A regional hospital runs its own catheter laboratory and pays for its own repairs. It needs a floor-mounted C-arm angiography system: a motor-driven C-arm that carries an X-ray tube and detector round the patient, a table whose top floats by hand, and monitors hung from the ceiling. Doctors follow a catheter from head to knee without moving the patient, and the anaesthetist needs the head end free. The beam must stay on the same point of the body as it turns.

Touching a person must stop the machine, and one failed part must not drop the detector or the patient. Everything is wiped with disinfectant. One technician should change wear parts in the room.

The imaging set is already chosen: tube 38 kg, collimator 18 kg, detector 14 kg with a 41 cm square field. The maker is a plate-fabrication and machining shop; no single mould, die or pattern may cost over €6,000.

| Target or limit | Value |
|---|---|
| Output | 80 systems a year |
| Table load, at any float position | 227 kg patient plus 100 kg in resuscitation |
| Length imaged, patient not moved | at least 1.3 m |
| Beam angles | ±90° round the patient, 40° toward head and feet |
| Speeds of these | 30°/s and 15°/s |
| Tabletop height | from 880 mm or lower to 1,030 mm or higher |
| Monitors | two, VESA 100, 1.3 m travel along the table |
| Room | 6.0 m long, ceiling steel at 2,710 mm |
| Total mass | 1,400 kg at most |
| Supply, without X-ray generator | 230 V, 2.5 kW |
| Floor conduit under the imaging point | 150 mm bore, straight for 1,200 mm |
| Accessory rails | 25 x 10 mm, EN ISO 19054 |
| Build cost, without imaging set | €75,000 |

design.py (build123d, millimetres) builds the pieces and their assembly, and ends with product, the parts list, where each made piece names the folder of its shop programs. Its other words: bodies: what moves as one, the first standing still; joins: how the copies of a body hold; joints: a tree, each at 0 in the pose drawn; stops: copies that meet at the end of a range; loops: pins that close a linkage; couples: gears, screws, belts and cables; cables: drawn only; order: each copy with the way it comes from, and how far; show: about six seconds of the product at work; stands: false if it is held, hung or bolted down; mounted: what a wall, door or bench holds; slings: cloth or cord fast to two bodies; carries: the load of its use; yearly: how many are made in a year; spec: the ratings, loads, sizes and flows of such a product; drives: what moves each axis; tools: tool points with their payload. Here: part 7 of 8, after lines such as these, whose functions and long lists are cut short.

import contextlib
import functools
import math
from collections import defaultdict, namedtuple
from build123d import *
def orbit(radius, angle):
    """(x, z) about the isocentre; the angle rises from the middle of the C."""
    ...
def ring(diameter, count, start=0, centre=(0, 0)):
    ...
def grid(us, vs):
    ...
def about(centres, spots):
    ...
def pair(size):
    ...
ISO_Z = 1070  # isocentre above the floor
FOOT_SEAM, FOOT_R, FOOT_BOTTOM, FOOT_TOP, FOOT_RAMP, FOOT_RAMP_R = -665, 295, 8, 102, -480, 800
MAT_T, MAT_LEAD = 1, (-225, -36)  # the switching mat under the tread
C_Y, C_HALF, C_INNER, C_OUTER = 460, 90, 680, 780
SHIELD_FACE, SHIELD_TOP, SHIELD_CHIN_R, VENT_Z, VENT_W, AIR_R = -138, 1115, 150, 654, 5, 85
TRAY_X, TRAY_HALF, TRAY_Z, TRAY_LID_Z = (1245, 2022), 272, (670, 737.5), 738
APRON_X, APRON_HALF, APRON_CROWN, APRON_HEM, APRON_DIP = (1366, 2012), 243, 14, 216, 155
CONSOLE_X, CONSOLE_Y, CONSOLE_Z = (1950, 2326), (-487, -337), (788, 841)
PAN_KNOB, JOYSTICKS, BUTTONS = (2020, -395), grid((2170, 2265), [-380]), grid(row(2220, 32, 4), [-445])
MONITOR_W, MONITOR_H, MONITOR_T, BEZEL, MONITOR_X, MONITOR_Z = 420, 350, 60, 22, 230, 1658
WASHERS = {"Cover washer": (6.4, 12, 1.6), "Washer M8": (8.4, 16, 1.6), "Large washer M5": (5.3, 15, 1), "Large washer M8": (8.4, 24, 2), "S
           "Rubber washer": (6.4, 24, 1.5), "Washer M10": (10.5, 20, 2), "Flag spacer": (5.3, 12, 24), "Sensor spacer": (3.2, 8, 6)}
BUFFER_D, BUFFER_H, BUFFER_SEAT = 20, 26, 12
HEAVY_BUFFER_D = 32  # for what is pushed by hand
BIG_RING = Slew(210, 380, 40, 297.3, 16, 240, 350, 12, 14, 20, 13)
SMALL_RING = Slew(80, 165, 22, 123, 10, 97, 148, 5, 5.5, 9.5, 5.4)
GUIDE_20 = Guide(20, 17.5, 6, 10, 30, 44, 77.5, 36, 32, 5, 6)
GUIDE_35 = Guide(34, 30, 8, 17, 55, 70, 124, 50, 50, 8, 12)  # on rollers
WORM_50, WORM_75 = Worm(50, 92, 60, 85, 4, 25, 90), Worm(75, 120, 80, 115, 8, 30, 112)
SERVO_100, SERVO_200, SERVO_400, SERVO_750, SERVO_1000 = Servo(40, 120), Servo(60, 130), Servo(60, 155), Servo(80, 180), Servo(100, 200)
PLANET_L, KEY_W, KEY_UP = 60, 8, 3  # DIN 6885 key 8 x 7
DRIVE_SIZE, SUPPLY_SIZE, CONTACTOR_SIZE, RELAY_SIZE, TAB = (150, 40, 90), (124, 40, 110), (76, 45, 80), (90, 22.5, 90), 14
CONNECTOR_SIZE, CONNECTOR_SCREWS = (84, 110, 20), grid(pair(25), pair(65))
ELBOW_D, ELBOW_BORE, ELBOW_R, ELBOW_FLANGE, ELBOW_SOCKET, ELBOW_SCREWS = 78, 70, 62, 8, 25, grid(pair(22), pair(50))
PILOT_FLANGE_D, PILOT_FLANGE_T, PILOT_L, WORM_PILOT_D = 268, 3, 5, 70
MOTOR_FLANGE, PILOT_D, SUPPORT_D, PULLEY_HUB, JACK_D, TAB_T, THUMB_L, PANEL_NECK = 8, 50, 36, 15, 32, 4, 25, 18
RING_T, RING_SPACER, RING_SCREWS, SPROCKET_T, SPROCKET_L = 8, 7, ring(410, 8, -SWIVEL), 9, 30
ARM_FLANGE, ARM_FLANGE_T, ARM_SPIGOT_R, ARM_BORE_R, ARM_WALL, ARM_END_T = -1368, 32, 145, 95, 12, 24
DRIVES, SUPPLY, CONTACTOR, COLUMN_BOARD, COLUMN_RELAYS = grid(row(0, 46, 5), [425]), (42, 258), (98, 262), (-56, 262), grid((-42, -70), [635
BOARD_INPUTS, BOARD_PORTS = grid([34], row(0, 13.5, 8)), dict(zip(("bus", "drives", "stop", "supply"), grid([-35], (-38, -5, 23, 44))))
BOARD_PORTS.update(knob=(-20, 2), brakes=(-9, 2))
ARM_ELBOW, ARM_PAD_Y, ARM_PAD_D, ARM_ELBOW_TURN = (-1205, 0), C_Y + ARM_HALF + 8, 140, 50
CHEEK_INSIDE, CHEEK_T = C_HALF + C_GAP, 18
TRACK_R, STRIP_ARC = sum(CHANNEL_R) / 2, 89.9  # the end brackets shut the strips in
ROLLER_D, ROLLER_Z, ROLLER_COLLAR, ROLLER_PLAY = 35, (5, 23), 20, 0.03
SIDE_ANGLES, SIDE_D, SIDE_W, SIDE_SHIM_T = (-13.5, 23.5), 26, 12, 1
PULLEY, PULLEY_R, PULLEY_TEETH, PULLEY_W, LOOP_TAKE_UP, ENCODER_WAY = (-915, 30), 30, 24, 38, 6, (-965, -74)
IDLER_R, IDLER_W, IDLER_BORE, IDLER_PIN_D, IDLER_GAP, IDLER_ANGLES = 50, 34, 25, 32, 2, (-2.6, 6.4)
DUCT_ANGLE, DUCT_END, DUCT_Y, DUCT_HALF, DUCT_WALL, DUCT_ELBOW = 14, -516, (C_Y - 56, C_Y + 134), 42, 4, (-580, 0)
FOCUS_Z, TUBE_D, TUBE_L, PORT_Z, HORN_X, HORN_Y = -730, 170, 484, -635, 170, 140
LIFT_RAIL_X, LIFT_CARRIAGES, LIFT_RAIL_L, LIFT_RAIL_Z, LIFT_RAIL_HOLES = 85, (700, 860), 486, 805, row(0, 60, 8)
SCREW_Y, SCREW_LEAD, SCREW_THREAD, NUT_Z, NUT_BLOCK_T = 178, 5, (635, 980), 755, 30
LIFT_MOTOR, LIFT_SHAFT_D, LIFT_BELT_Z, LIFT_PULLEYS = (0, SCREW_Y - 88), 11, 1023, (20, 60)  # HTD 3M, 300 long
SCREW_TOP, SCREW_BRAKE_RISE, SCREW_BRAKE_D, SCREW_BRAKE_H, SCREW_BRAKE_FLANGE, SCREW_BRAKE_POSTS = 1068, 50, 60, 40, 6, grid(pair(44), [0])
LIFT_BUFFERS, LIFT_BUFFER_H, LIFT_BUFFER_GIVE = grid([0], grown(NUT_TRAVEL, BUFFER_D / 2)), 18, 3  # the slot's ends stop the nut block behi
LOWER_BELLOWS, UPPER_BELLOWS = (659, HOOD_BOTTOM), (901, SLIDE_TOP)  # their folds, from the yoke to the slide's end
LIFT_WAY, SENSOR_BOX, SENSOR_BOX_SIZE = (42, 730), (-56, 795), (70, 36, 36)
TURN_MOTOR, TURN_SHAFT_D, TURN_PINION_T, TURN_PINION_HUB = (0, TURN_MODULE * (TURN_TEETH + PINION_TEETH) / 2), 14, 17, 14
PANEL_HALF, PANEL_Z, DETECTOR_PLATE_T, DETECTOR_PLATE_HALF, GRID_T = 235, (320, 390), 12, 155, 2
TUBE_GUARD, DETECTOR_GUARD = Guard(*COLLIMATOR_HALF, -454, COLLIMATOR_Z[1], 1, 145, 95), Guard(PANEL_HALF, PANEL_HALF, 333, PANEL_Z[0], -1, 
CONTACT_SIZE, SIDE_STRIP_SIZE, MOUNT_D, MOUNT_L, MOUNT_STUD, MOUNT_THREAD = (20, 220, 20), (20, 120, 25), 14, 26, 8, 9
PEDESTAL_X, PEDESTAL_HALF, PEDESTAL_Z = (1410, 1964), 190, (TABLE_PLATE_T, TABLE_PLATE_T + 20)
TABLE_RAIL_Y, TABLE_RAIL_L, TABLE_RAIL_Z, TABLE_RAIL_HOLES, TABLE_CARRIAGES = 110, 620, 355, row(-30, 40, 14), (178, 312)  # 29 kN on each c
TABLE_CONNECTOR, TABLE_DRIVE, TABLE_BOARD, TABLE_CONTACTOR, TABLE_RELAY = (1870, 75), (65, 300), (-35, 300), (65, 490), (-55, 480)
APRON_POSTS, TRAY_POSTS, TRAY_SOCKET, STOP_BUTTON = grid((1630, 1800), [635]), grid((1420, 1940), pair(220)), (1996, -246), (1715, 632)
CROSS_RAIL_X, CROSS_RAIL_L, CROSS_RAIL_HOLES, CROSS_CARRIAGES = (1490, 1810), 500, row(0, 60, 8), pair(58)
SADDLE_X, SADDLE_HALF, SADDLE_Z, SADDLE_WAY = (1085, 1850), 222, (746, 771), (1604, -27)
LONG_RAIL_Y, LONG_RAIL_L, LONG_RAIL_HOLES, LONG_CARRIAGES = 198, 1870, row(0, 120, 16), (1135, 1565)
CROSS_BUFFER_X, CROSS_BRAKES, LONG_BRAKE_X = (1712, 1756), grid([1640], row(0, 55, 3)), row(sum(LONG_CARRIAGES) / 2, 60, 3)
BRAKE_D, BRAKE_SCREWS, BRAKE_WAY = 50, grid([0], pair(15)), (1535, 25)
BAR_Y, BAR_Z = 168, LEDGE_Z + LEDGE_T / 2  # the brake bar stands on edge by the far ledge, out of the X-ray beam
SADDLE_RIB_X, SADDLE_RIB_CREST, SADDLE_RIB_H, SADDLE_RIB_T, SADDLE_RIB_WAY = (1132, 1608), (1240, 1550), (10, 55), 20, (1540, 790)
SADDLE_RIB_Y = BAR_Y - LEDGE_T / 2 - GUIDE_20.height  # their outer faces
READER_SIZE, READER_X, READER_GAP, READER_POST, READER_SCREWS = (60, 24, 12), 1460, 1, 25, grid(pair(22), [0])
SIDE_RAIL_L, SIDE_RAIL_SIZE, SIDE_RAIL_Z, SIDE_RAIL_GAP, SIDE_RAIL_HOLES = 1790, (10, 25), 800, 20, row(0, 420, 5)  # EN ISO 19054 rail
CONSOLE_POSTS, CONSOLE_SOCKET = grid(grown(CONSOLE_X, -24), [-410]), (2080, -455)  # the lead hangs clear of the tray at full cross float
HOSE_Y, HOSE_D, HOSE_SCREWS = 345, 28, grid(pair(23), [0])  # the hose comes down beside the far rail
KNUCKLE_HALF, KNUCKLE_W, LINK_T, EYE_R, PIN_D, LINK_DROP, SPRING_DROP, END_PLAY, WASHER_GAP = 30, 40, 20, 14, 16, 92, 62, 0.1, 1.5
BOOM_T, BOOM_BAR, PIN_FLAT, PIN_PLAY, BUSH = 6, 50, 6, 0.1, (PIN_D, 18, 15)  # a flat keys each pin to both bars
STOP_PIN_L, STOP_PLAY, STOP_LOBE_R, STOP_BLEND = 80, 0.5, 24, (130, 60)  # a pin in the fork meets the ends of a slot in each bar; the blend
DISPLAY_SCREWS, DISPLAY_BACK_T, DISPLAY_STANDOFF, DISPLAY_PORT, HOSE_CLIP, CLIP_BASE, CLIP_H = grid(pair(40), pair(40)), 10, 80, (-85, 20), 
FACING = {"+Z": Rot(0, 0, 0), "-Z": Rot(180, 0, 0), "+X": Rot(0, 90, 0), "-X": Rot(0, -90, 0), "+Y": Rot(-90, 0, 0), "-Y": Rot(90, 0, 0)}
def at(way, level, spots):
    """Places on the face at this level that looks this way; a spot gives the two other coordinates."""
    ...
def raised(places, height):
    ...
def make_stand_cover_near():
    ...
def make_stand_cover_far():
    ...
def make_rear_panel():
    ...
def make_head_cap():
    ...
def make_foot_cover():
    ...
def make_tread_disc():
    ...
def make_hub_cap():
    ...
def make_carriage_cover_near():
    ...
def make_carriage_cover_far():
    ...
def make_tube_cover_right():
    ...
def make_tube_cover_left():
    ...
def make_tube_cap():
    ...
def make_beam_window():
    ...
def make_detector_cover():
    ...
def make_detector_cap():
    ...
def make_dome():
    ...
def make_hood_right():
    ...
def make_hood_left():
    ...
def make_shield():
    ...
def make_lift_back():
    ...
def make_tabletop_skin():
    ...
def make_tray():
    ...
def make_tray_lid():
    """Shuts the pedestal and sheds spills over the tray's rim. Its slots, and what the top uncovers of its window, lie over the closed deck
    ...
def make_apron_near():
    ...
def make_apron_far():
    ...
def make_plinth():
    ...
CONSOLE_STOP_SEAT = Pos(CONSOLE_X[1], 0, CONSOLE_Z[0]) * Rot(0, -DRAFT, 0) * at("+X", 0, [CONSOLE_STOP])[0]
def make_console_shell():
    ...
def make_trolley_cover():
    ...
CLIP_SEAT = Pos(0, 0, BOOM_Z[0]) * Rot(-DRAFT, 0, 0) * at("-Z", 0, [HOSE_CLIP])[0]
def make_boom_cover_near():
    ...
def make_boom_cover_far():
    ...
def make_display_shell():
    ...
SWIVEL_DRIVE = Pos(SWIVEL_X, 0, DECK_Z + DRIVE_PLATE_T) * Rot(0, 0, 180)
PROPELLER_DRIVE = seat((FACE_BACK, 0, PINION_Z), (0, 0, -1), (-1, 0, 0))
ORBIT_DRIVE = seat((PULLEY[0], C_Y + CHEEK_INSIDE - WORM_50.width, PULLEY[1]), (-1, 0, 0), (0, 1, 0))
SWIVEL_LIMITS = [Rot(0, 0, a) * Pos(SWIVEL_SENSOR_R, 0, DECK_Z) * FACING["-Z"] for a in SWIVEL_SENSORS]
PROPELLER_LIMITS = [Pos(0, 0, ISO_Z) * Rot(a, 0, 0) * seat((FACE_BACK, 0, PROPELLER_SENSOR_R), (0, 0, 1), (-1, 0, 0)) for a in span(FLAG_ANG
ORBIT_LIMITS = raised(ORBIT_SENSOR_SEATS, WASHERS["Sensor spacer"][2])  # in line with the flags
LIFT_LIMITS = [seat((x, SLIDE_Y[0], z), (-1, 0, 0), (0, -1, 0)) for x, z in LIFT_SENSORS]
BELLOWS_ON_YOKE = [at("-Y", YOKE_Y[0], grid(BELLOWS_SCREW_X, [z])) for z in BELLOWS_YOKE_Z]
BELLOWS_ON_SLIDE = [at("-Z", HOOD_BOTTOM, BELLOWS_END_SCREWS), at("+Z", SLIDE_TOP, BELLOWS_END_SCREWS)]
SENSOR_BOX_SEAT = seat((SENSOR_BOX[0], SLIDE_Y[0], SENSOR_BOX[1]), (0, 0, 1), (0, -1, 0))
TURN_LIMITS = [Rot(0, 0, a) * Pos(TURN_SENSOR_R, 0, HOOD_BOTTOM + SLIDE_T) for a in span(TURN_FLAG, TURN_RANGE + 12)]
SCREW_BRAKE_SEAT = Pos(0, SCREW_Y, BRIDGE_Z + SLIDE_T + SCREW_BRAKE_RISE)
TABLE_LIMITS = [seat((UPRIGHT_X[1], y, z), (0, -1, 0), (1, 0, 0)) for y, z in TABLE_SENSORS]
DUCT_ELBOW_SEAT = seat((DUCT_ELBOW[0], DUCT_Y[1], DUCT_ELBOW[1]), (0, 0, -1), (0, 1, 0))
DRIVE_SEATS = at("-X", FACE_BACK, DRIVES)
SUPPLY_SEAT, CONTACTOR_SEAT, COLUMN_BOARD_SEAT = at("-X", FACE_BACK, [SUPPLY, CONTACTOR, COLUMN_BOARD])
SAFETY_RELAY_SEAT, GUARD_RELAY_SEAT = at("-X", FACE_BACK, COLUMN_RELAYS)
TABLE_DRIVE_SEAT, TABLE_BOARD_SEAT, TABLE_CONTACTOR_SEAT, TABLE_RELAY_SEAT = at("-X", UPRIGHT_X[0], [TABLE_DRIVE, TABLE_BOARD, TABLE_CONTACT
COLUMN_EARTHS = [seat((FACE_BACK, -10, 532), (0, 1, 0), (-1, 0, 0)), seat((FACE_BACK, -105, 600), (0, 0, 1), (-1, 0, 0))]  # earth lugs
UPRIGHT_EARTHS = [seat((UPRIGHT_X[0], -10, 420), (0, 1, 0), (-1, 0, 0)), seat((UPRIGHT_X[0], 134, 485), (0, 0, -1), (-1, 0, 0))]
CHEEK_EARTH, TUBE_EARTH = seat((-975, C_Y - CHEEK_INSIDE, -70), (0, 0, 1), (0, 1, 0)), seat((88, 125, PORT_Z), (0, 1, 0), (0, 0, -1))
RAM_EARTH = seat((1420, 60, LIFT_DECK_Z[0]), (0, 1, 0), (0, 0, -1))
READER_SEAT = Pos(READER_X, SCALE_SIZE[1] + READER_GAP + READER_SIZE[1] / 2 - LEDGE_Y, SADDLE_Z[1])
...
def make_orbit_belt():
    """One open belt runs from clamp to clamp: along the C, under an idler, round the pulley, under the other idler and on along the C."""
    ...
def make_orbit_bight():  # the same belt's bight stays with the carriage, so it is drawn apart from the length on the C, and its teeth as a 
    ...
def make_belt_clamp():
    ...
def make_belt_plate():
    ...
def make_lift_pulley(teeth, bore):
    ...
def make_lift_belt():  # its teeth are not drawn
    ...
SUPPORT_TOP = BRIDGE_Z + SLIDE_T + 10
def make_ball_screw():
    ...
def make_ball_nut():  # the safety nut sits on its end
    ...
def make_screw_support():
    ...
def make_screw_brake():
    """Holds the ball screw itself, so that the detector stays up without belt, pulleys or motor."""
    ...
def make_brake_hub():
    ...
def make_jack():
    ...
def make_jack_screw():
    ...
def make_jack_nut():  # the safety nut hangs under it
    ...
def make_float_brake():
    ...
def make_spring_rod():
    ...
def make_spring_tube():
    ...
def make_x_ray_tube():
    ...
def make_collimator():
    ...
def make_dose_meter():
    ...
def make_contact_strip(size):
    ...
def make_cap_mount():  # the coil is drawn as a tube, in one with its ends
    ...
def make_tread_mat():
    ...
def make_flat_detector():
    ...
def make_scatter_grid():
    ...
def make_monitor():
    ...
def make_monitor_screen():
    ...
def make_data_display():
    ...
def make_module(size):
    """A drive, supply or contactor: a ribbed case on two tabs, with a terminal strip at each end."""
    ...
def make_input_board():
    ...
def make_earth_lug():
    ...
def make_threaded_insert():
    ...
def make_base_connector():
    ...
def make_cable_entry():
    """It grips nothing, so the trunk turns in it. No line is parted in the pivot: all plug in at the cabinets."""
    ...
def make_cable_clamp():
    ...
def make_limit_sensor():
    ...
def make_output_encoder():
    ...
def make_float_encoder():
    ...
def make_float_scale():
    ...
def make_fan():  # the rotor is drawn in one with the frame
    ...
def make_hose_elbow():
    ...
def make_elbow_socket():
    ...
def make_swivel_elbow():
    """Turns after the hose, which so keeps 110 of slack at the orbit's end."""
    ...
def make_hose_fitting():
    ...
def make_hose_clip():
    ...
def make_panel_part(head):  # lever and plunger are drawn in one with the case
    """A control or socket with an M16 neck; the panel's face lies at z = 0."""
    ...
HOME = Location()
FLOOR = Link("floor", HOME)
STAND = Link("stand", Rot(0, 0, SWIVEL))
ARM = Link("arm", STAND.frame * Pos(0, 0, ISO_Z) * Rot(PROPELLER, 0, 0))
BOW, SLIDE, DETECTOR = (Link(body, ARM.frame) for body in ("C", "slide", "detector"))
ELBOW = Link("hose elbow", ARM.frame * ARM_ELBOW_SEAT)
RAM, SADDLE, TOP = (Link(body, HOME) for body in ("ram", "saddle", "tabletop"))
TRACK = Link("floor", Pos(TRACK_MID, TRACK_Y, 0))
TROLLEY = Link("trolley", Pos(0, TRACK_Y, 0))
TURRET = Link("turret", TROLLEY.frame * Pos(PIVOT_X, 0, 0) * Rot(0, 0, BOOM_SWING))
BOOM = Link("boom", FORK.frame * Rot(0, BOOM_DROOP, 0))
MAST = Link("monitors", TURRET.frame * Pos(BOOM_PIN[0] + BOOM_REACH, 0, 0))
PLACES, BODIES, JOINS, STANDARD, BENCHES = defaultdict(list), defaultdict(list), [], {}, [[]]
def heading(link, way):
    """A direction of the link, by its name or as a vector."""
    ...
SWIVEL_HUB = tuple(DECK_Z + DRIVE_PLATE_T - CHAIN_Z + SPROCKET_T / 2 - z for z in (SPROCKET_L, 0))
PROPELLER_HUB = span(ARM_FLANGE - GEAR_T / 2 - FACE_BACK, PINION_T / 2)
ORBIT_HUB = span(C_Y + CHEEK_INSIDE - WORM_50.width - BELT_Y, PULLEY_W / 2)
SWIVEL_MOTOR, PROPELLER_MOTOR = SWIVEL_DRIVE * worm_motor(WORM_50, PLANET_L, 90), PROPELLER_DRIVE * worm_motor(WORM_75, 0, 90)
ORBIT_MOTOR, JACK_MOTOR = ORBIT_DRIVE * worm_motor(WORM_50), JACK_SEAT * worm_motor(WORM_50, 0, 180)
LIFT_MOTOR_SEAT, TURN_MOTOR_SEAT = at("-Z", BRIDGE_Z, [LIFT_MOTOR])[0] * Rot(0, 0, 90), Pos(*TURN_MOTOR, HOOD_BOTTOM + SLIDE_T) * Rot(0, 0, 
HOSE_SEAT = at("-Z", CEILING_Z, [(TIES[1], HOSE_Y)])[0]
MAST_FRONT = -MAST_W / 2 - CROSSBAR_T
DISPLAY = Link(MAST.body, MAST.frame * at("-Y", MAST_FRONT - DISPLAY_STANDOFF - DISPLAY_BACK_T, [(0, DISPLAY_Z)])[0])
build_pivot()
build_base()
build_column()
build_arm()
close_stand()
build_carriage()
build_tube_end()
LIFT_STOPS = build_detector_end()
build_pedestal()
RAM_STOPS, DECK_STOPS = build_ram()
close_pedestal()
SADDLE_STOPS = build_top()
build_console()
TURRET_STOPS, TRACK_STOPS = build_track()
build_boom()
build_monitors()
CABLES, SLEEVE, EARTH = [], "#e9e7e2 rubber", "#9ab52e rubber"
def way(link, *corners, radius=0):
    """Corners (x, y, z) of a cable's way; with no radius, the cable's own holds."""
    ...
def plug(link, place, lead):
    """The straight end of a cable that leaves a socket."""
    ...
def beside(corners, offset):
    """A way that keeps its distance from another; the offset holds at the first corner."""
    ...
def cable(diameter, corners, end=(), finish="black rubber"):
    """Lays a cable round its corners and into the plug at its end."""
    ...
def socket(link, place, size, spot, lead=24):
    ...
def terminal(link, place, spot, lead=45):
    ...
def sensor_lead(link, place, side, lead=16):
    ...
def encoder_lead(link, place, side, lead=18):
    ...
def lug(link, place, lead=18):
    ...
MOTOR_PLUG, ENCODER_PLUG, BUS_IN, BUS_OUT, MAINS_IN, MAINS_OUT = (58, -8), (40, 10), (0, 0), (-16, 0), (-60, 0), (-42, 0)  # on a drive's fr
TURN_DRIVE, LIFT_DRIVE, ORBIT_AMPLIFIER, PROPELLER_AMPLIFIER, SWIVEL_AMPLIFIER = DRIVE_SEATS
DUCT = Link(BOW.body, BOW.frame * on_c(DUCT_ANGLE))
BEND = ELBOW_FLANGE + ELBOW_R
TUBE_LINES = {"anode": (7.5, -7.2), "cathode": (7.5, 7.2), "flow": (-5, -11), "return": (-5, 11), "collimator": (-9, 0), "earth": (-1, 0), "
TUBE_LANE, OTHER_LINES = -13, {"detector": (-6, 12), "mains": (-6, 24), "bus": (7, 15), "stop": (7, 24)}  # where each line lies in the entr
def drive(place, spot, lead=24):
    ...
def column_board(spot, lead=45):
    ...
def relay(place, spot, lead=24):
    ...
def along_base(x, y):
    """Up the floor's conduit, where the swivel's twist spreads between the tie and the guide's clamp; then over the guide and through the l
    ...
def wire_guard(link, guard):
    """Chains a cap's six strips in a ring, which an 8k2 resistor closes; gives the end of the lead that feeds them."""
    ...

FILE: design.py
def wire_column():
    contactor, supply = (functools.partial(socket, STAND, place, size) for place, size in ((CONTACTOR_SEAT, CONTACTOR_SIZE), (SUPPLY_SEAT, SUPPLY_SIZE)))
    cable(10, along_base(*OTHER_LINES["mains"]) + way(STAND, (-1400, 50, 80), (-1582, 50, 80), (-1582, 50, 172)), contactor((-5, 0), 46))
    cable(6, contactor((24, 0)), drive(DRIVE_SEATS[-1], MAINS_IN))
    cable(6, contactor((10, 8), 54), supply((14, 0), 24))
    cable(4, lug(STAND, COLUMN_EARTHS[0]) + way(STAND, (-1474, 126, 532), (-1474, 126, 360), (-1510, 108, 328), (-1510, 108, CONTACTOR[1] + CONTACTOR_SIZE[0] / 2 + 2)), finish=EARTH)
    for first, second in zip(DRIVE_SEATS, DRIVE_SEATS[1:]):
        cable(6, drive(second, MAINS_OUT, 21), drive(first, MAINS_IN, 21))
        cable(6, drive(first, BUS_OUT, 18), drive(second, BUS_IN, 18))
    cable(6, supply((-31, -10), 22), column_board(BOARD_PORTS["supply"], 120))
    cable(4, contactor((24, -14), 62) + way(STAND, (-1604, 50, 300), (-1604, -20, 540), (-1585, -26, 590)), relay(SAFETY_RELAY_SEAT, -12, 38))
    cable(5, column_board(BOARD_PORTS["stop"], 90) + way(STAND, (-1559, -23, 320), (-1559, -23, 530)), relay(SAFETY_RELAY_SEAT, -36, 18))
    cable(5, relay(SAFETY_RELAY_SEAT, 36, 18), relay(GUARD_RELAY_SEAT, 36, 18))
    cable(6, column_board(BOARD_PORTS["drives"], 90) + way(STAND, (-1559, -66, 320)), drive(DRIVE_SEATS[0], BUS_IN, 30))
    cable(6, along_base(*OTHER_LINES["bus"]) + way(STAND, (-1400, -10, 100), (-1530, -47, 100), (-1530, -47, 182)), column_board(BOARD_PORTS["bus"], 58))
    cable(6, along_base(*OTHER_LINES["stop"]) + way(STAND, (-1400, 10, 100), (-1552, 10, 100), (-1552, 10, 300), (-1590, -8, 345), (-1590, -8, 530)), relay(SAFETY_RELAY_SEAT, -24, 30))
    mat = way(STAND, (*MAT_LEAD, FOOT_TOP), (*MAT_LEAD, 50), (-500, -85, 45), (-600, -102, 45), (-670, -127, 104), (-1100, -127, 104), (-1400, -56, 72), (-1498, -50, 72), (-1498, -50, 185))
    cable(4, mat + way(STAND, (-1530, -128, 215), (-1530, -128, 520), (-1572, -98, 565)), relay(GUARD_RELAY_SEAT, -36, 25))
    cable(8, plug(STAND, SWIVEL_MOTOR * servo_socket(SERVO_400), 28) + way(STAND, (-1180, -18, 115), (-1400, 30, 115), (-1598, 30, 115), (-1598, 30, 200), (-1598, 84, 340)), drive(SWIVEL_AMPLIFIER, MOTOR_PLUG, 48))
    cable(5, encoder_lead(STAND, SWIVEL_DRIVE * Pos(0, 0, WORM_50.width), 1) + way(STAND, (-880, -47, 168), (-1050, -40, 124), (-1400, 15, 120), (-1606, 15, 120), (-1606, 15, 200), (-1606, 102, 380)),
          drive(SWIVEL_AMPLIFIER, ENCODER_PLUG, 56))
    cable(8, plug(STAND, PROPELLER_MOTOR * servo_socket(SERVO_1000), 30) + way(STAND, (-1582, -15, 586), (-1582, 20, 520)), drive(PROPELLER_AMPLIFIER, MOTOR_PLUG, 32))
    cable(5, encoder_lead(STAND, PROPELLER_DRIVE * Pos(0, 0, WORM_75.width), 0, 27), drive(PROPELLER_AMPLIFIER, ENCODER_PLUG, 39))
    for k, side in enumerate((-1, 1)):
        under = way(STAND, (-150, side * 150, 52), (-205, side * 50, 52), (-500, -75 + 5 * k, 50), (-600, -92 + 5 * k, 50), (-670, -127, 78 + 5 * k), (-1100, -127, 78 + 5 * k))
        cable(4, sensor_lead(STAND, SWIVEL_LIMITS[k], 1 - k, 40) + under + way(STAND, (-1400, -56, 60 + 5 * k), (-1512 + 5 * k, -56, 60 + 5 * k), (-1512 + 5 * k, -56, 190)), column_board(BOARD_INPUTS[k], 40))
    cable(4, sensor_lead(STAND, PROPELLER_LIMITS[0], 1, 34) + way(STAND, (-1480, -128, 900), (-1500, -128, 340)), column_board(BOARD_INPUTS[2], 34))
    cable(4, sensor_lead(STAND, PROPELLER_LIMITS[1], 0) + way(STAND, (-1490, -40, 1215), (-1490, -134, 1150), (-1506, -134, 340)), column_board(BOARD_INPUTS[3], 46))


def wire_carriage():
    spine = way(ARM, (-1130, C_Y - 45, 0), (-1300, C_Y - 45, 0), (-1300, 40, 0), radius=45) + way(STAND, (-1596, -40, ISO_Z - 30), (-1596, -48, 640), radius=45)
    motor, feedback, bond, *limits = (beside(spine, heading(ARM, (0, y, z))) for y, z in ((4, 4), (4, -4), (-7, 0), (-3, -3), (-3, 3)))
    cable(4, lug(ARM, CHEEK_EARTH, 30) + way(ARM, (-982, C_Y - 52, 0)) + bond[:-1] + way(STAND, (-1596, -38, 715), (-1500, -105, 690)), lug(STAND, COLUMN_EARTHS[1], 50), EARTH)
    cable(8, plug(ARM, ORBIT_MOTOR * servo_socket(SERVO_400), 30) + way(ARM, (-1170, C_Y - 41, 4)) + motor[1:], drive(ORBIT_AMPLIFIER, MOTOR_PLUG, 40))
    hole = way(ARM, *[(ENCODER_WAY[0], C_Y + y, ENCODER_WAY[1]) for y in (121, -20)], (-985, C_Y - 41, -40))
    cable(5, encoder_lead(ARM, ORBIT_DRIVE * Pos(0, 0, WORM_50.width + CHEEK_T), 0) + hole + feedback, drive(ORBIT_AMPLIFIER, ENCODER_PLUG, 30))
    for k, (angle, z) in enumerate(((-7, -40), (12, 45))):
        x, high = orbit(804, angle)
        inside = way(ARM, (x, C_Y - 86, high), (-940, C_Y - 70, z))
        cable(4, sensor_lead(ARM, ORBIT_LIMITS[k], 1 - k) + inside + limits[k] + way(STAND, (-1596, -49 + 13 * k, 340)), column_board(BOARD_INPUTS[4 + k], 100))

def wire_bow():
    """Two bundles share the arm and the hanging hose, and part in the duct."""
    far_y = ARM_PAD_Y + BEND
    loop = way(ARM, (ARM_ELBOW[0], far_y, 0), radius=ELBOW_R) + way(ARM, (-730, far_y - 7, -565), radius=150) + way(DUCT, (DUCT_ELBOW[0], DUCT_Y[1] + BEND, 0), radius=ELBOW_R)
    spine = way(ARM, (ARM_FLANGE, -20, 0), (-1235, -20, 0), (-1235, 330, 0), (ARM_ELBOW[0], 470, 0), radius=70) + loop + way(DUCT, (DUCT_ELBOW[0], DUCT_Y[1] - 20, 0))
    mouths = [tuple((place * Pos(ELBOW_R + 5, 0, BEND)).position) for place in (HOME, DUCT_ELBOW_SEAT)]
    cable(ELBOW_BORE - 2, way(ELBOW, mouths[0]) + loop[1:2] + way(DUCT, mouths[1]), finish=SLEEVE)

    def in_bow(side, y):
        turn = way(DUCT, (DUCT_ELBOW[0], y, 0), (-742, y, 0), radius=56)
        return turn + way(BOW, *[(x, y, z) for x, z in (orbit(733, side * a) for a in range(78, 10 + side * DUCT_ANGLE, -12)[::-1])], radius=400)

    def crossing(shift):
        return beside(spine, heading(ARM, (0, 0, shift)))

    base = along_base(0, TUBE_LANE) + way(STAND, (-1400, -25, 68), (-1580, -25, 68), radius=60)
    column = way(STAND, (-1580, -25, 175), (-1594, -116, 320), (-1594, -116, 800), (-1590, -70, ISO_Z - 5), radius=60)
    bracket = way(BOW, (36, C_Y + 26, -TRACK_R), (36, CRANK_Y, -TRACK_R), (36, 235, TUBE_WAY_Z), (36, 215, TUBE_WAY_Z), radius=58)
    down = base + column + crossing(-11) + in_bow(-1, C_Y + 26) + bracket
    strands = {line: beside(down, heading(STAND, (x, y, 0))) for line, (x, y) in TUBE_LINES.items()}
    for pairing, diameter, finish in ((("anode", "cathode"), 14, "grey rubber"), (("flow", "return"), 12, "blue rubber")):
        for side, strand in zip((-1, 1), sorted(map(strands.get, pairing), key=lambda corners: corners[-1].at.dot(Vector(heading(BOW, "+X"))))):
            if diameter == 14:  # high voltage
                tail = way(BOW, (36 + side * 7, 160, TUBE_WAY_Z - 8), (side * (HORN_X - 24), 158, FOCUS_Z + 8))
            else:  # coolant
                tail = way(BOW, (36 + side * 7, 150, TUBE_WAY_Z + 8), (side * 118, 135, TUBE_WAY_Z + 4), (side * 118, 72, TUBE_WAY_Z + 4))
            cable(diameter, strand + tail, finish=finish)
    cable(10, strands["collimator"][:-1] + way(BOW, (36, 180, TUBE_WAY_Z + 18), (170, 165, -668), (170, 60, -570), (114, 60, -570)))
    cable(4, strands["earth"][:-1] + way(BOW, (36, 188, TUBE_WAY_Z + 6), (88, 188, TUBE_WAY_Z + 6)), lug(BOW, TUBE_EARTH, 40), EARTH)
    anode_end = plug(BOW, at("-X", -TUBE_L / 2, [(40, FOCUS_Z + 40)])[0], 26)
    cable(8, strands["stator"][:-1] + way(BOW, (26, 160, TUBE_WAY_Z + 16), (-150, 166, TUBE_WAY_Z + 16), (-TUBE_L / 2 - 26, 130, FOCUS_Z + 40)), anode_end)
    guard = relay(GUARD_RELAY_SEAT, 12, 30) + strands["guard"][len(base) + 2:]
    cable(4, guard + way(BOW, (40, 172, TUBE_WAY_Z + 20), (125, 172, TUBE_WAY_Z + 20), (125, 142, -590), (90, 142, -530)), wire_guard(BOW, TUBE_GUARD))

    slack = way(BOW, (38, C_Y - 26, TRACK_R), (LIFT_WAY[0], 205, LIFT_WAY[1]), (70, 150, LIFT_WAY[1]), radius=40) + way(SLIDE, (74, 150, 600), (74, 30, 600), (74, 30, 760), radius=55)
    up = way(STAND, (-1596, -78, 640), (-1596, -78, 760), (-1596, -95, ISO_Z + 15), radius=50) + crossing(18) + in_bow(1, C_Y - 26) + slack
    signal, lift, turn, trunk, brake, guard = (beside(up, heading(STAND, (x, y, 0))) for x, y in ((-5.5, 0), (3, 6), (3, -6), (7, 0), (-5, 8.5), (-4, -7.5)))
    riser = way(STAND, (-1400, 2, 84), (-1605, 2, 84), (-1605, 2, 190), (-1604, -78, 330))
    cable(10, along_base(*OTHER_LINES["detector"]) + riser + signal + way(SLIDE, (70, 30, 840), (0, 0, 840)) + way(DETECTOR, (0, 0, PANEL_Z[1] + 14)))
    cable(8, drive(LIFT_DRIVE, MOTOR_PLUG, 36) + lift + way(SLIDE, (80, 20, 870)), plug(SLIDE, LIFT_MOTOR_SEAT * servo_socket(SERVO_200), 36))
    cable(8, drive(TURN_DRIVE, MOTOR_PLUG, 28) + turn + way(SLIDE, (74, 36, 815), (0, 44, 815), radius=28), plug(SLIDE, TURN_MOTOR_SEAT * servo_socket(SERVO_100, PLANET_L), 36))
    cable(6, drive(LIFT_DRIVE, ENCODER_PLUG, 48) + brake + way(SLIDE, (84, -45, 900), (84, -45, 1060)), plug(SLIDE, SCREW_BRAKE_SEAT * at("-Y", -SCREW_BRAKE_D / 2, [(0, 25)])[0], 50))
    hub = way(DETECTOR, (0, 20, 600), (0, 20, GUARD_LEAD_Z), (0, 100, GUARD_LEAD_Z), (90, PANEL_HALF + 5, GUARD_LEAD_Z), radius=12)
    cable(4, relay(GUARD_RELAY_SEAT, -12, 44) + guard[1:] + way(SLIDE, (66, 30, 800), (0, 20, 800)) + hub, wire_guard(DETECTOR, DETECTOR_GUARD))
    box = functools.partial(socket, SLIDE, SENSOR_BOX_SEAT, SENSOR_BOX_SIZE)
    cable(6, column_board(BOARD_INPUTS[6], 124) + way(STAND, (-1596, -62, 400)) + trunk + way(SLIDE, (74, 20, 800), (20, -25, 800), (-56, 10, 805)), box((10, 0)))
    cable(2, column_board(BOARD_INPUTS[7], 30), column_board(about([BOARD_INPUTS[6]], [(0, -3)])[0], 30))
    for k, z in enumerate((740, 860)):
        cable(4, sensor_lead(SLIDE, LIFT_LIMITS[k], k) + way(SLIDE, (SENSOR_BOX[0], 160, z)), box((50 * k - 25, 0), 22))
    cable(3, way(SLIDE, (-40, -52, VENT_Z), (-62, -52, VENT_Z), (-62, 60, 785)), box((-10, 0)))
    for k, start in enumerate(((30, 62, 570), (-74, 45, 570))):
        cable(4, sensor_lead(SLIDE, TURN_LIMITS[1 - k], 1 - k) + way(SLIDE, start, (-48 - 20 * k, 66, 590), (-48 - 20 * k, 140, 720)), box((-18, 20 * k - 10), 30))


def wire_table():
    inputs = functools.partial(terminal, FLOOR, TABLE_BOARD_SEAT)
    top, strip = PEDESTAL_Z[1] + CONNECTOR_SIZE[2], TABLE_DRIVE[1] - DRIVE_SIZE[0] / 2 - 2

    def arch(y, z):
        return way(FLOOR, (1760, y + 50, z), (1630, y + 50, z), (1592, y, z))

    def from_floor(x, y):
        return way(FLOOR, (x, y + 50, top), (x, y + 50, top + 55))

    def hanging(x, y):
        """A loop behind the upright, which pays out as the ram rises."""
        return way(FLOOR, (x, y + 45, 110), (x, y, 110)) + way(RAM, (x, y, 688))

    def table_relay(x, y, lead):
        end = TABLE_RELAY[1] - RELAY_SIZE[0] / 2 - 2
        return way(FLOOR, (x, TABLE_RELAY[0] + y, end), (x, TABLE_RELAY[0] + y, end - lead))

    line, load = (TABLE_CONTACTOR[1] + side * (CONTACTOR_SIZE[0] / 2 + 2) for side in (1, -1))
    cable(10, from_floor(1860, 52) + arch(52, 66) + way(FLOOR, (1462, 58, 66), (1472, 128, 150), (1472, 128, 575), (1450, 62, 575), (1450, 62, line)))
    cable(6, way(FLOOR, (1450, 65, load), (1450, 65, strip + DRIVE_SIZE[0] + 4)))
    cable(4, table_relay(1452, 5, 30) + way(FLOOR, (1436, 55, 403), (1436, 55, load)))
    cable(5, table_relay(1466, 5, 50) + way(FLOOR, (1452, -15, 365)), inputs(BOARD_PORTS["stop"], 40))
    cable(4, lug(FLOOR, UPRIGHT_EARTHS[0]) + way(FLOOR, (1472, 55, 420), (1472, 55, load)), finish=EARTH)
    bight = way(FLOOR, (1488, 146, 400), (1488, 146, 170), (1425, 146, 170)) + way(RAM, (1420, 110, 640))  # it still hangs slack with the table right up
    cable(4, lug(FLOOR, UPRIGHT_EARTHS[1]) + bight, lug(RAM, RAM_EARTH, 34), EARTH)
    cable(8, plug(FLOOR, JACK_MOTOR * servo_socket(SERVO_750), 45) + way(FLOOR, (1850, 40, 160)) + arch(52, 78) + way(FLOOR, (1465, 62, 78), (1465, 62, strip)))
    for port, y in (("bus", 26), ("supply", 40)):
        cable(5, from_floor(1860, y) + arch(y, 66) + way(FLOOR, (1450, y, 66)), inputs(BOARD_PORTS[port], 38))
    cable(6, from_floor(1860, 33) + arch(33, 66) + way(FLOOR, (1436, 33, 66), (1436, 33, 330)), table_relay(1438, 5, 55))
    cable(6, inputs(BOARD_PORTS["drives"], 60) + way(FLOOR, (1428, -30, 190), (1446, 72, 190), (1446, 72, strip)))
    cable(4, sensor_lead(FLOOR, TABLE_LIMITS[0], 1, 55) + way(FLOOR, (1535, -5, 60), (1470, 0, 60), (1460, -105, 220)), inputs(BOARD_INPUTS[0], 30))
    cable(4, sensor_lead(FLOOR, TABLE_LIMITS[1], 0, 50) + way(FLOOR, (1540, 0, 600), (1470, 0, 600)), inputs(BOARD_INPUTS[7], 30))
    tray = way(RAM, (1470, -192, 686), (1900, -192, 686), (1975, -200, 686), (TRAY_SOCKET[0], TRAY_SOCKET[1] + 8, 685))
    cable(6, from_floor(1890, 12) + way(FLOOR, (1800, 70, 100)) + arch(22, 76) + way(FLOOR, (1412, 15, 76), (1412, -20, 420), (1412, -85, 420)) + hanging(1412, -130) + tray)
    cable(4, inputs(BOARD_PORTS["knob"], 66) + hanging(1422, -130) + beside(tray, (0, 0, -5))[:-1] + tray[-1:])
    stop = way(RAM, (1480, 191, 688), (STOP_BUTTON[0], 191, 688), (STOP_BUTTON[0], 191, STOP_BUTTON[1]), (STOP_BUTTON[0], APRON_HALF - PANEL_NECK, STOP_BUTTON[1]))
    cable(5, table_relay(1424, 5, 40) + way(FLOOR, (1402, 0, 393), (1402, 100, 393), (1402, 135, 110), (1445, 135, 110)) + way(RAM, (1445, 135, 688)) + stop)
    cable(5, table_relay(1432, -5, 40) + way(FLOOR, (1402, -85, 360)) + hanging(1402, -130) + beside(tray, (0, 0, 6))[:-1] + tray[-1:])
    under, (rib_way, over), rim = SADDLE_Z[0] - 16, SADDLE_RIB_WAY, CROSS_BRAKES[0][0] - BRAKE_D / 2
    below = way(FLOOR, (1436, -80, 110), (1436, -125, 110)) + way(RAM, (1436, -125, 660), (1480, BRAKE_WAY[1], 680), (*BRAKE_WAY, 680), (*BRAKE_WAY, 726), (1565, 45, 726), (1565, 150, 726))
    cable(4, inputs(BOARD_PORTS["brakes"], 54) + below + way(SADDLE, (1595, 150, under), (1595, 0, under), (rim, 0, under)))
    y, coil, (feed, signal) = CROSS_BRAKES[0][1], SADDLE_RIB_Y + GUIDE_20.height / 2, about([SADDLE_WAY], grid(pair(2.5), [0]))
    cable(4, way(SADDLE, (rim, y, under), (1595, y, under), (*feed, under), (*feed, over), (rib_way, 0, over), (rib_way, coil, over), (LONG_BRAKE_X[-1] + BRAKE_D / 2, coil, BAR_Z)))
    leads = [Pos(*brake, under) * FACING["+X"] * Pos(0, 0, BRAKE_D / 2) for brake in CROSS_BRAKES]
    for one, other in zip(leads, leads[1:]):
        cable(4, plug(SADDLE, Pos(0, 0, -3) * one, 16), plug(SADDLE, Pos(0, 0, 3) * other, 16))
    for one, other in zip(LONG_BRAKE_X, LONG_BRAKE_X[1:]):
        cable(4, way(SADDLE, (one + BRAKE_D / 2, coil, BAR_Z), (other - BRAKE_D / 2, coil, BAR_Z)))
    cable(4, inputs(about([BOARD_PORTS["brakes"]], [(0, 4)])[0], 54) + way(FLOOR, (1422, -20, 180), (1426, 56, 180), (1426, 56, strip)))
    rise = way(FLOOR, (1426, 74, strip), (1426, 74, 116), (1442, -80, 116), (1442, -125, 116)) + way(RAM, (1442, -125, 660), (1484, BRAKE_WAY[1] + 7, 674))
    bow = way(RAM, *[(BRAKE_WAY[0], BRAKE_WAY[1] + 7, z) for z in (674, 726)], (1558, 52, 726), (1558, 157, 726)) + way(SADDLE, (signal[0], 157, under), (*signal, under - 6), (*signal, over))
    reader = plug(SADDLE, READER_SEAT * at("+X", READER_SIZE[0] / 2, [(0, READER_POST + READER_SIZE[2] / 2)])[0], rib_way - READER_X - READER_SIZE[0] / 2)
    cable(4, rise + bow + way(SADDLE, (signal[0], -54, over), (rib_way, -54, over), (rib_way, -SADDLE_RIB_Y - 6, over)), reader)
    controls = [PAN_KNOB] + BUTTONS + JOYSTICKS[::-1]
    for pole, control in zip(ring(9, len(controls), 180, CONSOLE_SOCKET), controls):
        cable(3, plug(TOP, Pos(*pole, CLAMP_Z[1] + PANEL_NECK), 11), plug(TOP, at("-Z", CONSOLE_Z[1] - PANEL_NECK, [control])[0], 11))
    cable(4, plug(TOP, Pos(*CONSOLE_SOCKET, CLAMP_Z[1] + PANEL_NECK), 20) + way(TOP, (2140, -470, 800), (2265, -470, 800)), plug(TOP, raised([CONSOLE_STOP_SEAT], -PANEL_NECK)[0] * FACING["-Z"], 18))
    hang = way(TOP, (*CONSOLE_SOCKET, CLAMP_Z[1] - 20)) + way(FLOOR, (2085, -440, 190), (2035, -400, 12), (2005, -265, 12), (2033, -265, 240), radius=62)
    cable(18, hang + way(RAM, (*TRAY_SOCKET, 570), (*TRAY_SOCKET, TRAY_Z[0] - 20)), finish=SLEEVE)


def wire_suspension():
    fall = plug(TRACK, HOSE_SEAT, 170) + way(FLOOR, (1790, 650, 2090), radius=900)
    sag = way(TROLLEY, (1960, 230, 1755), (2200, 145, 1755), radius=190) + way(TURRET, (-75, 10, 2060))
    rise = way(BOOM, *[tuple((CLIP_SEAT * Pos(x, 0, CLIP_H + WASHERS["Rubber washer"][2])).position) for x in (-122, 110)], radius=85)
    cable(HOSE_D, fall + sag + rise, plug(DISPLAY, at("-Z", 0, [DISPLAY_PORT])[0], 90), SLEEVE)
    under = MONITOR_Z - MONITOR_H / 2
    for side in (-1, 1):  # on from the display, in a loop to each monitor's underside
        start = plug(DISPLAY, at("-Z", 0, [(DISPLAY_PORT[0] + side * 12, DISPLAY_PORT[1] - 20)])[0], 45)
        fall = way(MAST, (side * 110, -60, 1955), (side * 125, -40, 1870), (side * 125, 0, 1830))
        loop = way(MAST, (side * 125, 0, under - 25), (side * 270, MAST_FRONT - 34, under - 25), (side * 270, MAST_FRONT - 34, under))
        cable(8, start + fall + loop, finish="grey rubber")


wire_column()
wire_carriage()
wire_bow()
wire_table()
wire_suspension()


def copies(name, piece):
    return [place * piece for place in PLACES[name]]


if __name__ == "__main__":
    assembly = Compound(children=[
        *copies("Floor plate", make_floor_plate()),  # Floor plate
        *copies("Ring sprocket", make_ring_sprocket()),  # Ring sprocket
        *copies("Pilot ring", make_pilot_ring()),  # Pilot ring
        *copies("Deck", make_deck()),  # Deck
        *copies("Base side", make_base_side()),  # Base side
        *copies("Base bottom", make_base_bottom()),  # Base bottom
        *copies("Drive shelf", make_drive_shelf()),  # Drive shelf
        *copies("Tension lug", make_tension_lug()),  # Tension lug
        *copies("Cable liner", make_cable_liner()),  # Cable liner
        *copies("Cable guide", make_cable_guide()),  # Cable guide
        *copies("Drive plate", make_drive_plate()),  # Drive plate
        *copies("Base top", make_base_top()),  # Base top
        *copies("Shaft cap", make_shaft_cap()),  # Shaft cap
        *copies("Foot cover", make_foot_cover()),  # Foot cover
        *copies("Tread disc", make_tread_disc()),  # Tread disc
        *copies("Column foot", make_column_foot()),  # Column foot
        *copies("Column face", make_column_face()),  # Column face
        *copies("Column side", make_column_side()),  # Column side
        *copies("Column knee", make_column_knee()),  # Column knee
        *copies("Column tie", make_column_tie()),  # Column tie
        *copies("Propeller pinion", make_propeller_pinion()),  # Propeller pinion
        *copies("Input board", make_input_board()),  # Input board
        *copies("Propeller gear", make_propeller_gear()),  # Propeller gear
        *copies("Arm", make_arm()),  # Arm
        *copies("Hub cap", make_hub_cap()),  # Hub cap
        *copies("Rear panel", make_rear_panel()),  # Rear panel
        *copies("Stand cover near", make_stand_cover_near()),  # Stand cover near
        *copies("Stand cover far", make_stand_cover_far()),  # Stand cover far
        *copies("Head cap", make_head_cap()),  # Head cap
        *copies("Carriage frame", make_carriage_frame()),  # Carriage frame
        *copies("Cheek far", make_cheek_far()),  # Cheek far
        *copies("Roller shim", make_roller_shim()),  # Roller shim
        *copies("Roller block", make_roller_block()),  # Roller block
        *copies("Idler pin", make_idler_pin()),  # Idler pin
        *copies("Idler spacer", make_idler_spacer()),  # Idler spacer
        *copies("C beam", make_c_beam()),  # C beam
        *copies("Side track", make_side_track()),  # Side track
        *copies("Inner race", make_inner_race()),  # Inner race
        *copies("Outer race", make_outer_race()),  # Outer race
        *copies("Belt plate", make_belt_plate()),  # Belt plate
        *copies("Hose duct", make_hose_duct()),  # Hose duct
        *copies("Cheek near", make_cheek_near()),  # Cheek near
        *copies("Carriage cover near", make_carriage_cover_near()),  # Carriage cover near
        *copies("Carriage cover far", make_carriage_cover_far()),  # Carriage cover far
        *copies("Tube plate", make_tube_plate()),  # Tube plate
        *copies("Trim weight", make_trim_weight()),  # Trim weight
        *copies("Tube bracket", make_tube_bracket()),  # Tube bracket
        *copies("Tube lid", make_tube_lid()),  # Tube lid
        *copies("Tube cover left", make_tube_cover_left()),  # Tube cover left
        *copies("Tube cover right", make_tube_cover_right()),  # Tube cover right
        *copies("Tube cap", make_tube_cap()),  # Tube cap
        *copies("Beam window", make_beam_window()),  # Beam window
        *copies("Slide back", make_slide_back()),  # Slide back
        *copies("Slide shelf", make_slide_shelf()),  # Slide shelf
        *copies("Slide rib", make_slide_rib()),  # Slide rib
        *copies("Slide bridge", make_slide_bridge()),  # Slide bridge
        *copies("Yoke", make_yoke()),  # Yoke
        *copies("Nut block", make_nut_block()),  # Nut block
        *copies("Lift bracket", make_lift_bracket()),  # Lift bracket
        *copies("Lift back", make_lift_back()),  # Lift back
        *copies("Turn pinion", make_turn_pinion()),  # Turn pinion
        *copies("Fan plate", make_fan_plate()),  # Fan plate
        *copies("Dome", make_dome()),  # Dome
        *copies("Turn gear", make_turn_gear()),  # Turn gear
        *copies("Turn hub", make_turn_hub()),  # Turn hub
        *copies("Detector plate", make_detector_plate()),  # Detector plate
        *copies("Detector cover", make_detector_cover()),  # Detector cover
        *copies("Detector cap", make_detector_cap()),  # Detector cap
        *copies("Lift lid", make_lift_lid()),  # Lift lid
        *copies("Hood left", make_hood_left()),  # Hood left
        *copies("Hood right", make_hood_right()),  # Hood right
        *copies("Shield", make_shield()),  # Shield
        *copies("Table plate", make_table_plate()),  # Table plate
        *copies("Duct lid", make_duct_lid()),  # Duct lid
        *copies("Tail lid", make_tail_lid()),  # Tail lid
        *copies("Pedestal foot", make_pedestal_foot()),  # Pedestal foot
        *copies("Upright", make_upright()),  # Upright
        *copies("Strut", make_strut()),  # Strut
        *copies("Stop block", make_stop_block()),  # Stop block
        *copies("Ram plate", make_ram_plate()),  # Ram plate
        *copies("Ram side", make_ram_side()),  # Ram side
        *copies("Jack shelf", make_jack_shelf()),  # Jack shelf
        *copies("Lift deck", make_lift_deck()),  # Lift deck
        *copies("Tray", make_tray()),  # Tray
        *copies("Tray lid", make_tray_lid()),  # Tray lid
        *copies("Plinth", make_plinth()),  # Plinth
        *copies("Apron near", make_apron_near()),  # Apron near
        *copies("Apron far", make_apron_far()),  # Apron far
        *copies("Brake bar", make_brake_bar()),  # Brake bar
        *copies("End plate", make_end_plate()),  # End plate
        *copies("Beam cap", make_beam_cap()),  # Beam cap
        *copies("Top beam", make_top_beam()),  # Top beam
        *copies("Saddle", make_saddle()),  # Saddle
        *copies("Saddle rib", make_saddle_rib()),  # Saddle rib
        *copies("Tabletop core", make_tabletop_core()),  # Tabletop core
        *copies("Tabletop skin", make_tabletop_skin()),  # Tabletop skin
        *copies("Accessory rail", make_accessory_rail()),  # Accessory rail
        *copies("Console base", make_console_base()),  # Console base
        *copies("Rail clamp", make_rail_clamp()),  # Rail clamp
        *copies("Console shell", make_console_shell()),  # Console shell
        *copies("Ceiling rail", make_ceiling_rail()),  # Ceiling rail
        *copies("Ceiling tie", make_ceiling_tie()),  # Ceiling tie
        *copies("Track end", make_track_end()),  # Track end
        *copies("Trolley plate", make_trolley_plate()),  # Trolley plate
        *copies("Trolley side", make_trolley_side()),  # Trolley side
        *copies("Glide", make_glide()),  # Glide
        *copies("Turret", make_turret()),  # Turret
        *copies("Fork", make_fork()),  # Fork
        *copies("Turret shim", make_turret_shim()),  # Turret shim
        *copies("Trolley cover", make_trolley_cover()),  # Trolley cover
        *copies("Boom link", make_boom_link()),  # Boom link
        *copies("Hanger", make_hanger()),  # Hanger
        *copies("Mast", make_mast()),  # Mast
        *copies("Crossbar", make_crossbar()),  # Crossbar
        *copies("Display arm", make_display_arm()),  # Display arm
        *copies("Handle hub", make_handle_hub()),  # Handle hub
        *copies("Handle", make_handle()),  # Handle
        *copies("Boom pin", make_boom_pin()),  # Boom pin
        *copies("Boom bar", make_boom_bar()),  # Boom bar
        *copies("Boom cover near", make_boom_cover_near()),  # Boom cover near
        *copies("Boom cover far", make_boom_cover_far()),  # Boom cover far
        *copies("Display back", make_display_back()),  # Display back
        *copies("Display shell", make_display_shell()),  # Display shell
        *copies("Base connector", make_base_connector()),  # Base connector
        *copies("Cable entry", make_cable_entry()),  # Cable entry
        *copies("Cable clamp", make_cable_clamp()),  # Cable clamp
        *copies("Tread mat", make_tread_mat()),  # Tread mat
        *copies("Washer M10", make_sleeve(*WASHERS["Washer M10"])),  # Washer M10
        *copies("Large outer ring", make_outer_ring(BIG_RING)),  # Large outer ring
        *copies("Large inner ring", make_inner_ring(BIG_RING)),  # Large inner ring
        *copies("Safety washer M12", make_sleeve(*WASHERS["Safety washer M12"])),  # Safety washer M12
        *copies("Sprocket spacer", make_sleeve(9, 16, RING_SPACER)),  # Sprocket spacer
        *copies("Limit sensor", make_limit_sensor()),  # Limit sensor
        *copies("Swivel gearbox", make_worm_gearbox(WORM_50, PLANET_L)),  # Swivel gearbox
        *copies("Swivel motor", make_servo(SERVO_400)),  # Swivel motor
        *copies("Swivel output shaft", make_output_shaft(WORM_50, SWIVEL_HUB)),  # Swivel output shaft
        *copies("Large washer M8", make_sleeve(*WASHERS["Large washer M8"])),  # Large washer M8
        *copies("Drive sprocket", make_drive_sprocket()),  # Drive sprocket
        *copies("Output encoder", make_output_encoder()),  # Output encoder
        *copies("Chain", make_chain()),  # Chain
        *copies("Dowel 10x30", make_dowel(10, 30)),  # Dowel 10x30
        *copies("Limit flag", make_rod(12, 60)),  # Limit flag
        *copies("Nut M12", make_nut(12, 18, 10.8)),  # Nut M12
        *copies("Earth lug", make_earth_lug()),  # Earth lug
        *copies("Propeller gearbox", make_worm_gearbox(WORM_75, pilot=WORM_PILOT_D)),  # Propeller gearbox
        *copies("Propeller motor", make_servo(SERVO_1000)),  # Propeller motor
        *copies("Propeller output shaft", make_output_shaft(WORM_75, PROPELLER_HUB)),  # Propeller output shaft
        *copies("Servo drive", make_module(DRIVE_SIZE)),  # Servo drive
        *copies("Power supply", make_module(SUPPLY_SIZE)),  # Power supply
        *copies("Contactor", make_module(CONTACTOR_SIZE)),  # Contactor
        *copies("Safety relay", make_module(RELAY_SIZE)),  # Safety relay
        *copies("Guard relay", make_module(RELAY_SIZE)),  # Guard relay
        *copies("Elbow socket", make_elbow_socket()),  # Elbow socket
        *copies("Swivel elbow", make_swivel_elbow()),  # Swivel elbow
        *copies("Hose elbow", make_hose_elbow()),  # Hose elbow
        *copies("Cover washer", make_sleeve(*WASHERS["Cover washer"])),  # Cover washer
        *copies("Cam follower stud", make_roller_stud()),  # Cam follower stud
        *copies("Cam follower ring", make_roller(22, ROLLER_D, ROLLER_Z)),  # Cam follower ring
        *copies("Thin nut M16", make_nut(16, 24, 8)),  # Thin nut M16
        *copies("Side roller stud", make_side_stud()),  # Side roller stud
        *copies("Side roller ring", make_roller(14, SIDE_D, (1, SIDE_W + 1))),  # Side roller ring

        *copies("Orbit gearbox", make_worm_gearbox(WORM_50)),  # Orbit gearbox
        *copies("Orbit motor", make_servo(SERVO_400)),  # Orbit motor
        *copies("Orbit output shaft", make_output_shaft(WORM_50, ORBIT_HUB, CHEEK_T)),  # Orbit output shaft
        *copies("Washer M8", make_sleeve(*WASHERS["Washer M8"])),  # Washer M8
        *copies("Orbit pulley", make_orbit_pulley()),  # Orbit pulley
        *copies("Idler hub", make_idler_hub()),  # Idler hub
        *copies("Idler roller", make_roller(IDLER_PIN_D, 2 * IDLER_R, pair(IDLER_W / 2))),  # Idler roller
        *copies("Orbit belt bight", make_orbit_bight()),  # Orbit belt bight
        *copies("Buffer", make_buffer(BUFFER_D, 6)),  # Buffer
        *copies("Lift buffer", make_buffer(BUFFER_D, 6, LIFT_BUFFER_H)),  # Lift buffer
        *copies("Lower bellows", make_bellows(*LOWER_BELLOWS, BELLOWS_ON_YOKE[0] + BELLOWS_ON_SLIDE[0])),  # Lower bellows
        *copies("Upper bellows", make_bellows(*UPPER_BELLOWS, BELLOWS_ON_YOKE[1] + BELLOWS_ON_SLIDE[1])),  # Upper bellows
        *copies("Heavy buffer", make_buffer(HEAVY_BUFFER_D, 10)),  # Heavy buffer
        *copies("Orbit belt", make_orbit_belt()),  # Orbit belt
        *copies("Belt clamp", make_belt_clamp()),  # Belt clamp
        *copies("Threaded insert", make_threaded_insert()),  # Threaded insert
        *copies("Dowel 8x30", make_dowel(8, 30)),  # Dowel 8x30
        *copies("X-ray tube", make_x_ray_tube()),  # X-ray tube
        *copies("Collimator", make_collimator()),  # Collimator
        *copies("Dose meter", make_dose_meter()),  # Dose meter
        *copies("Contact strip", make_contact_strip(CONTACT_SIZE)),  # Contact strip
        *copies("Side strip", make_contact_strip(SIDE_STRIP_SIZE)),  # Side strip
        *copies("Cap mount", make_cap_mount()),  # Cap mount
        *copies("Lift rail", make_rail(GUIDE_20, LIFT_RAIL_L, LIFT_RAIL_HOLES)),  # Lift rail
        *copies("Lift carriage", make_carriage(GUIDE_20)),  # Lift carriage
        *copies("Sensor box", make_module(SENSOR_BOX_SIZE)),  # Sensor box
        *copies("Ball screw", make_ball_screw()),  # Ball screw
        *copies("Ball nut", make_ball_nut()),  # Ball nut
        *copies("Screw support", make_screw_support()),  # Screw support
        *copies("Support inner rings", make_sleeve(12, 19, SUPPORT_TOP + 1 - SCREW_THREAD[1])),  # Support inner rings
        *copies("Lock nut M12", make_nut(12, 18, 6)),  # Lock nut M12
        *copies("Lift motor", make_flange_servo(SERVO_200, LIFT_SHAFT_D)),  # Lift motor
        *copies("Lift motor shaft", make_lift_motor_shaft()),  # Lift motor shaft
        *copies("Large washer M5", make_sleeve(*WASHERS["Large washer M5"])),  # Large washer M5
        *copies("Lock nut M5", make_nut(5, 8, 6.2)),  # Lock nut M5
        *copies("Motor pulley", make_lift_pulley(LIFT_PULLEYS[0], LIFT_SHAFT_D)),  # Motor pulley
        *copies("Screw pulley", make_lift_pulley(LIFT_PULLEYS[1], 10)),  # Screw pulley
        *copies("Lift belt", make_lift_belt()),  # Lift belt
        *copies("Screw brake", make_screw_brake()),  # Screw brake
        *copies("Brake hub", make_brake_hub()),  # Brake hub
        *copies("Flag spacer", make_sleeve(*WASHERS["Flag spacer"])),  # Flag spacer
        *copies("Sensor spacer", make_sleeve(*WASHERS["Sensor spacer"])),  # Sensor spacer
        *copies("Turn motor", make_flange_servo(SERVO_100, TURN_SHAFT_D, PLANET_L)),  # Turn motor
        *copies("Turn motor shaft", make_turn_motor_shaft()),  # Turn motor shaft
        *copies("Fan", make_fan()),  # Fan
        *copies("Small outer ring", make_outer_ring(SMALL_RING)),  # Small outer ring
        *copies("Small inner ring", make_inner_ring(SMALL_RING)),  # Small inner ring
        *copies("Flat detector", make_flat_detector()),  # Flat detector
        *copies("Scatter grid", make_scatter_grid()),  # Scatter grid
        *copies("Table rail", make_rail(GUIDE_35, TABLE_RAIL_L, TABLE_RAIL_HOLES)),  # Table rail
        *copies("Table carriage", make_carriage(GUIDE_35)),  # Table carriage
        *copies("Jack gearbox", make_jack()),  # Jack gearbox
        *copies("Jack motor", make_servo(SERVO_750)),  # Jack motor
        *copies("Jack screw", make_jack_screw()),  # Jack screw
        *copies("Jack nut", make_jack_nut()),  # Jack nut
        *copies("Cross rail", make_rail(GUIDE_20, CROSS_RAIL_L, CROSS_RAIL_HOLES)),  # Cross rail
        *copies("Cross carriage", make_carriage(GUIDE_20)),  # Cross carriage
        *copies("Stop button", make_panel_part("stop")),  # Stop button
        *copies("Panel socket", make_panel_part("socket")),  # Panel socket
        *copies("Long rail", make_rail(GUIDE_20, LONG_RAIL_L, LONG_RAIL_HOLES)),  # Long rail
        *copies("Long carriage", make_carriage(GUIDE_20)),  # Long carriage
        *copies("Float brake", make_float_brake()),  # Float brake
        *copies("Float encoder", make_float_encoder()),  # Float encoder
        *copies("Float scale", make_float_scale()),  # Float scale
        *copies("Carbon sheet", make_carbon_sheet()),  # Carbon sheet
        *copies("Carbon underside", make_carbon_underside()),  # Carbon underside
        *copies("Overhang core", make_overhang_core()),  # Overhang core
        *copies("Core screw", make_wood_screw(6, 100)),  # Core screw
        *copies("Rail spacer", make_sleeve(6.6, 14, SIDE_RAIL_GAP)),  # Rail spacer
        *copies("Pan knob", make_panel_part("pan knob")),  # Pan knob
        *copies("Joystick", make_panel_part("joystick")),  # Joystick
        *copies("Push button", make_panel_part("button")),  # Push button
        *copies("Thumb screw", make_thumb_screw()),  # Thumb screw
        *copies("Hose fitting", make_hose_fitting()),  # Hose fitting
        *copies("Gas spring rod", make_spring_rod()),  # Gas spring rod
        *copies("Gas spring tube", make_spring_tube()),  # Gas spring tube
        *copies("Dowel 16x60", make_dowel(16, 60)),  # Dowel 16x60
        *copies("Dowel 16x80", make_dowel(PIN_D, STOP_PIN_L)),  # Dowel 16x80
        *copies("Diamond pin 8x30", make_diamond_pin(8, 30)),  # Diamond pin 8x30
        *copies("Diamond pin 10x30", make_diamond_pin(10, 30)),  # Diamond pin 10x30
        *copies("Disc spring", make_disc_spring()),  # Disc spring
        *copies("Boom bush", make_sleeve(*BUSH)),  # Boom bush
        *copies("Rubber washer", make_sleeve(*WASHERS["Rubber washer"])),  # Rubber washer
        *copies("Hose clip", make_hose_clip()),  # Hose clip
        *copies("Monitor", make_monitor()),  # Monitor
        *copies("Monitor screen", make_monitor_screen()),  # Monitor screen
        *copies("Data display", make_data_display()),  # Data display
        *copies("Button screw M4x10", make_button_screw(4, 10)),  # Button screw M4x10
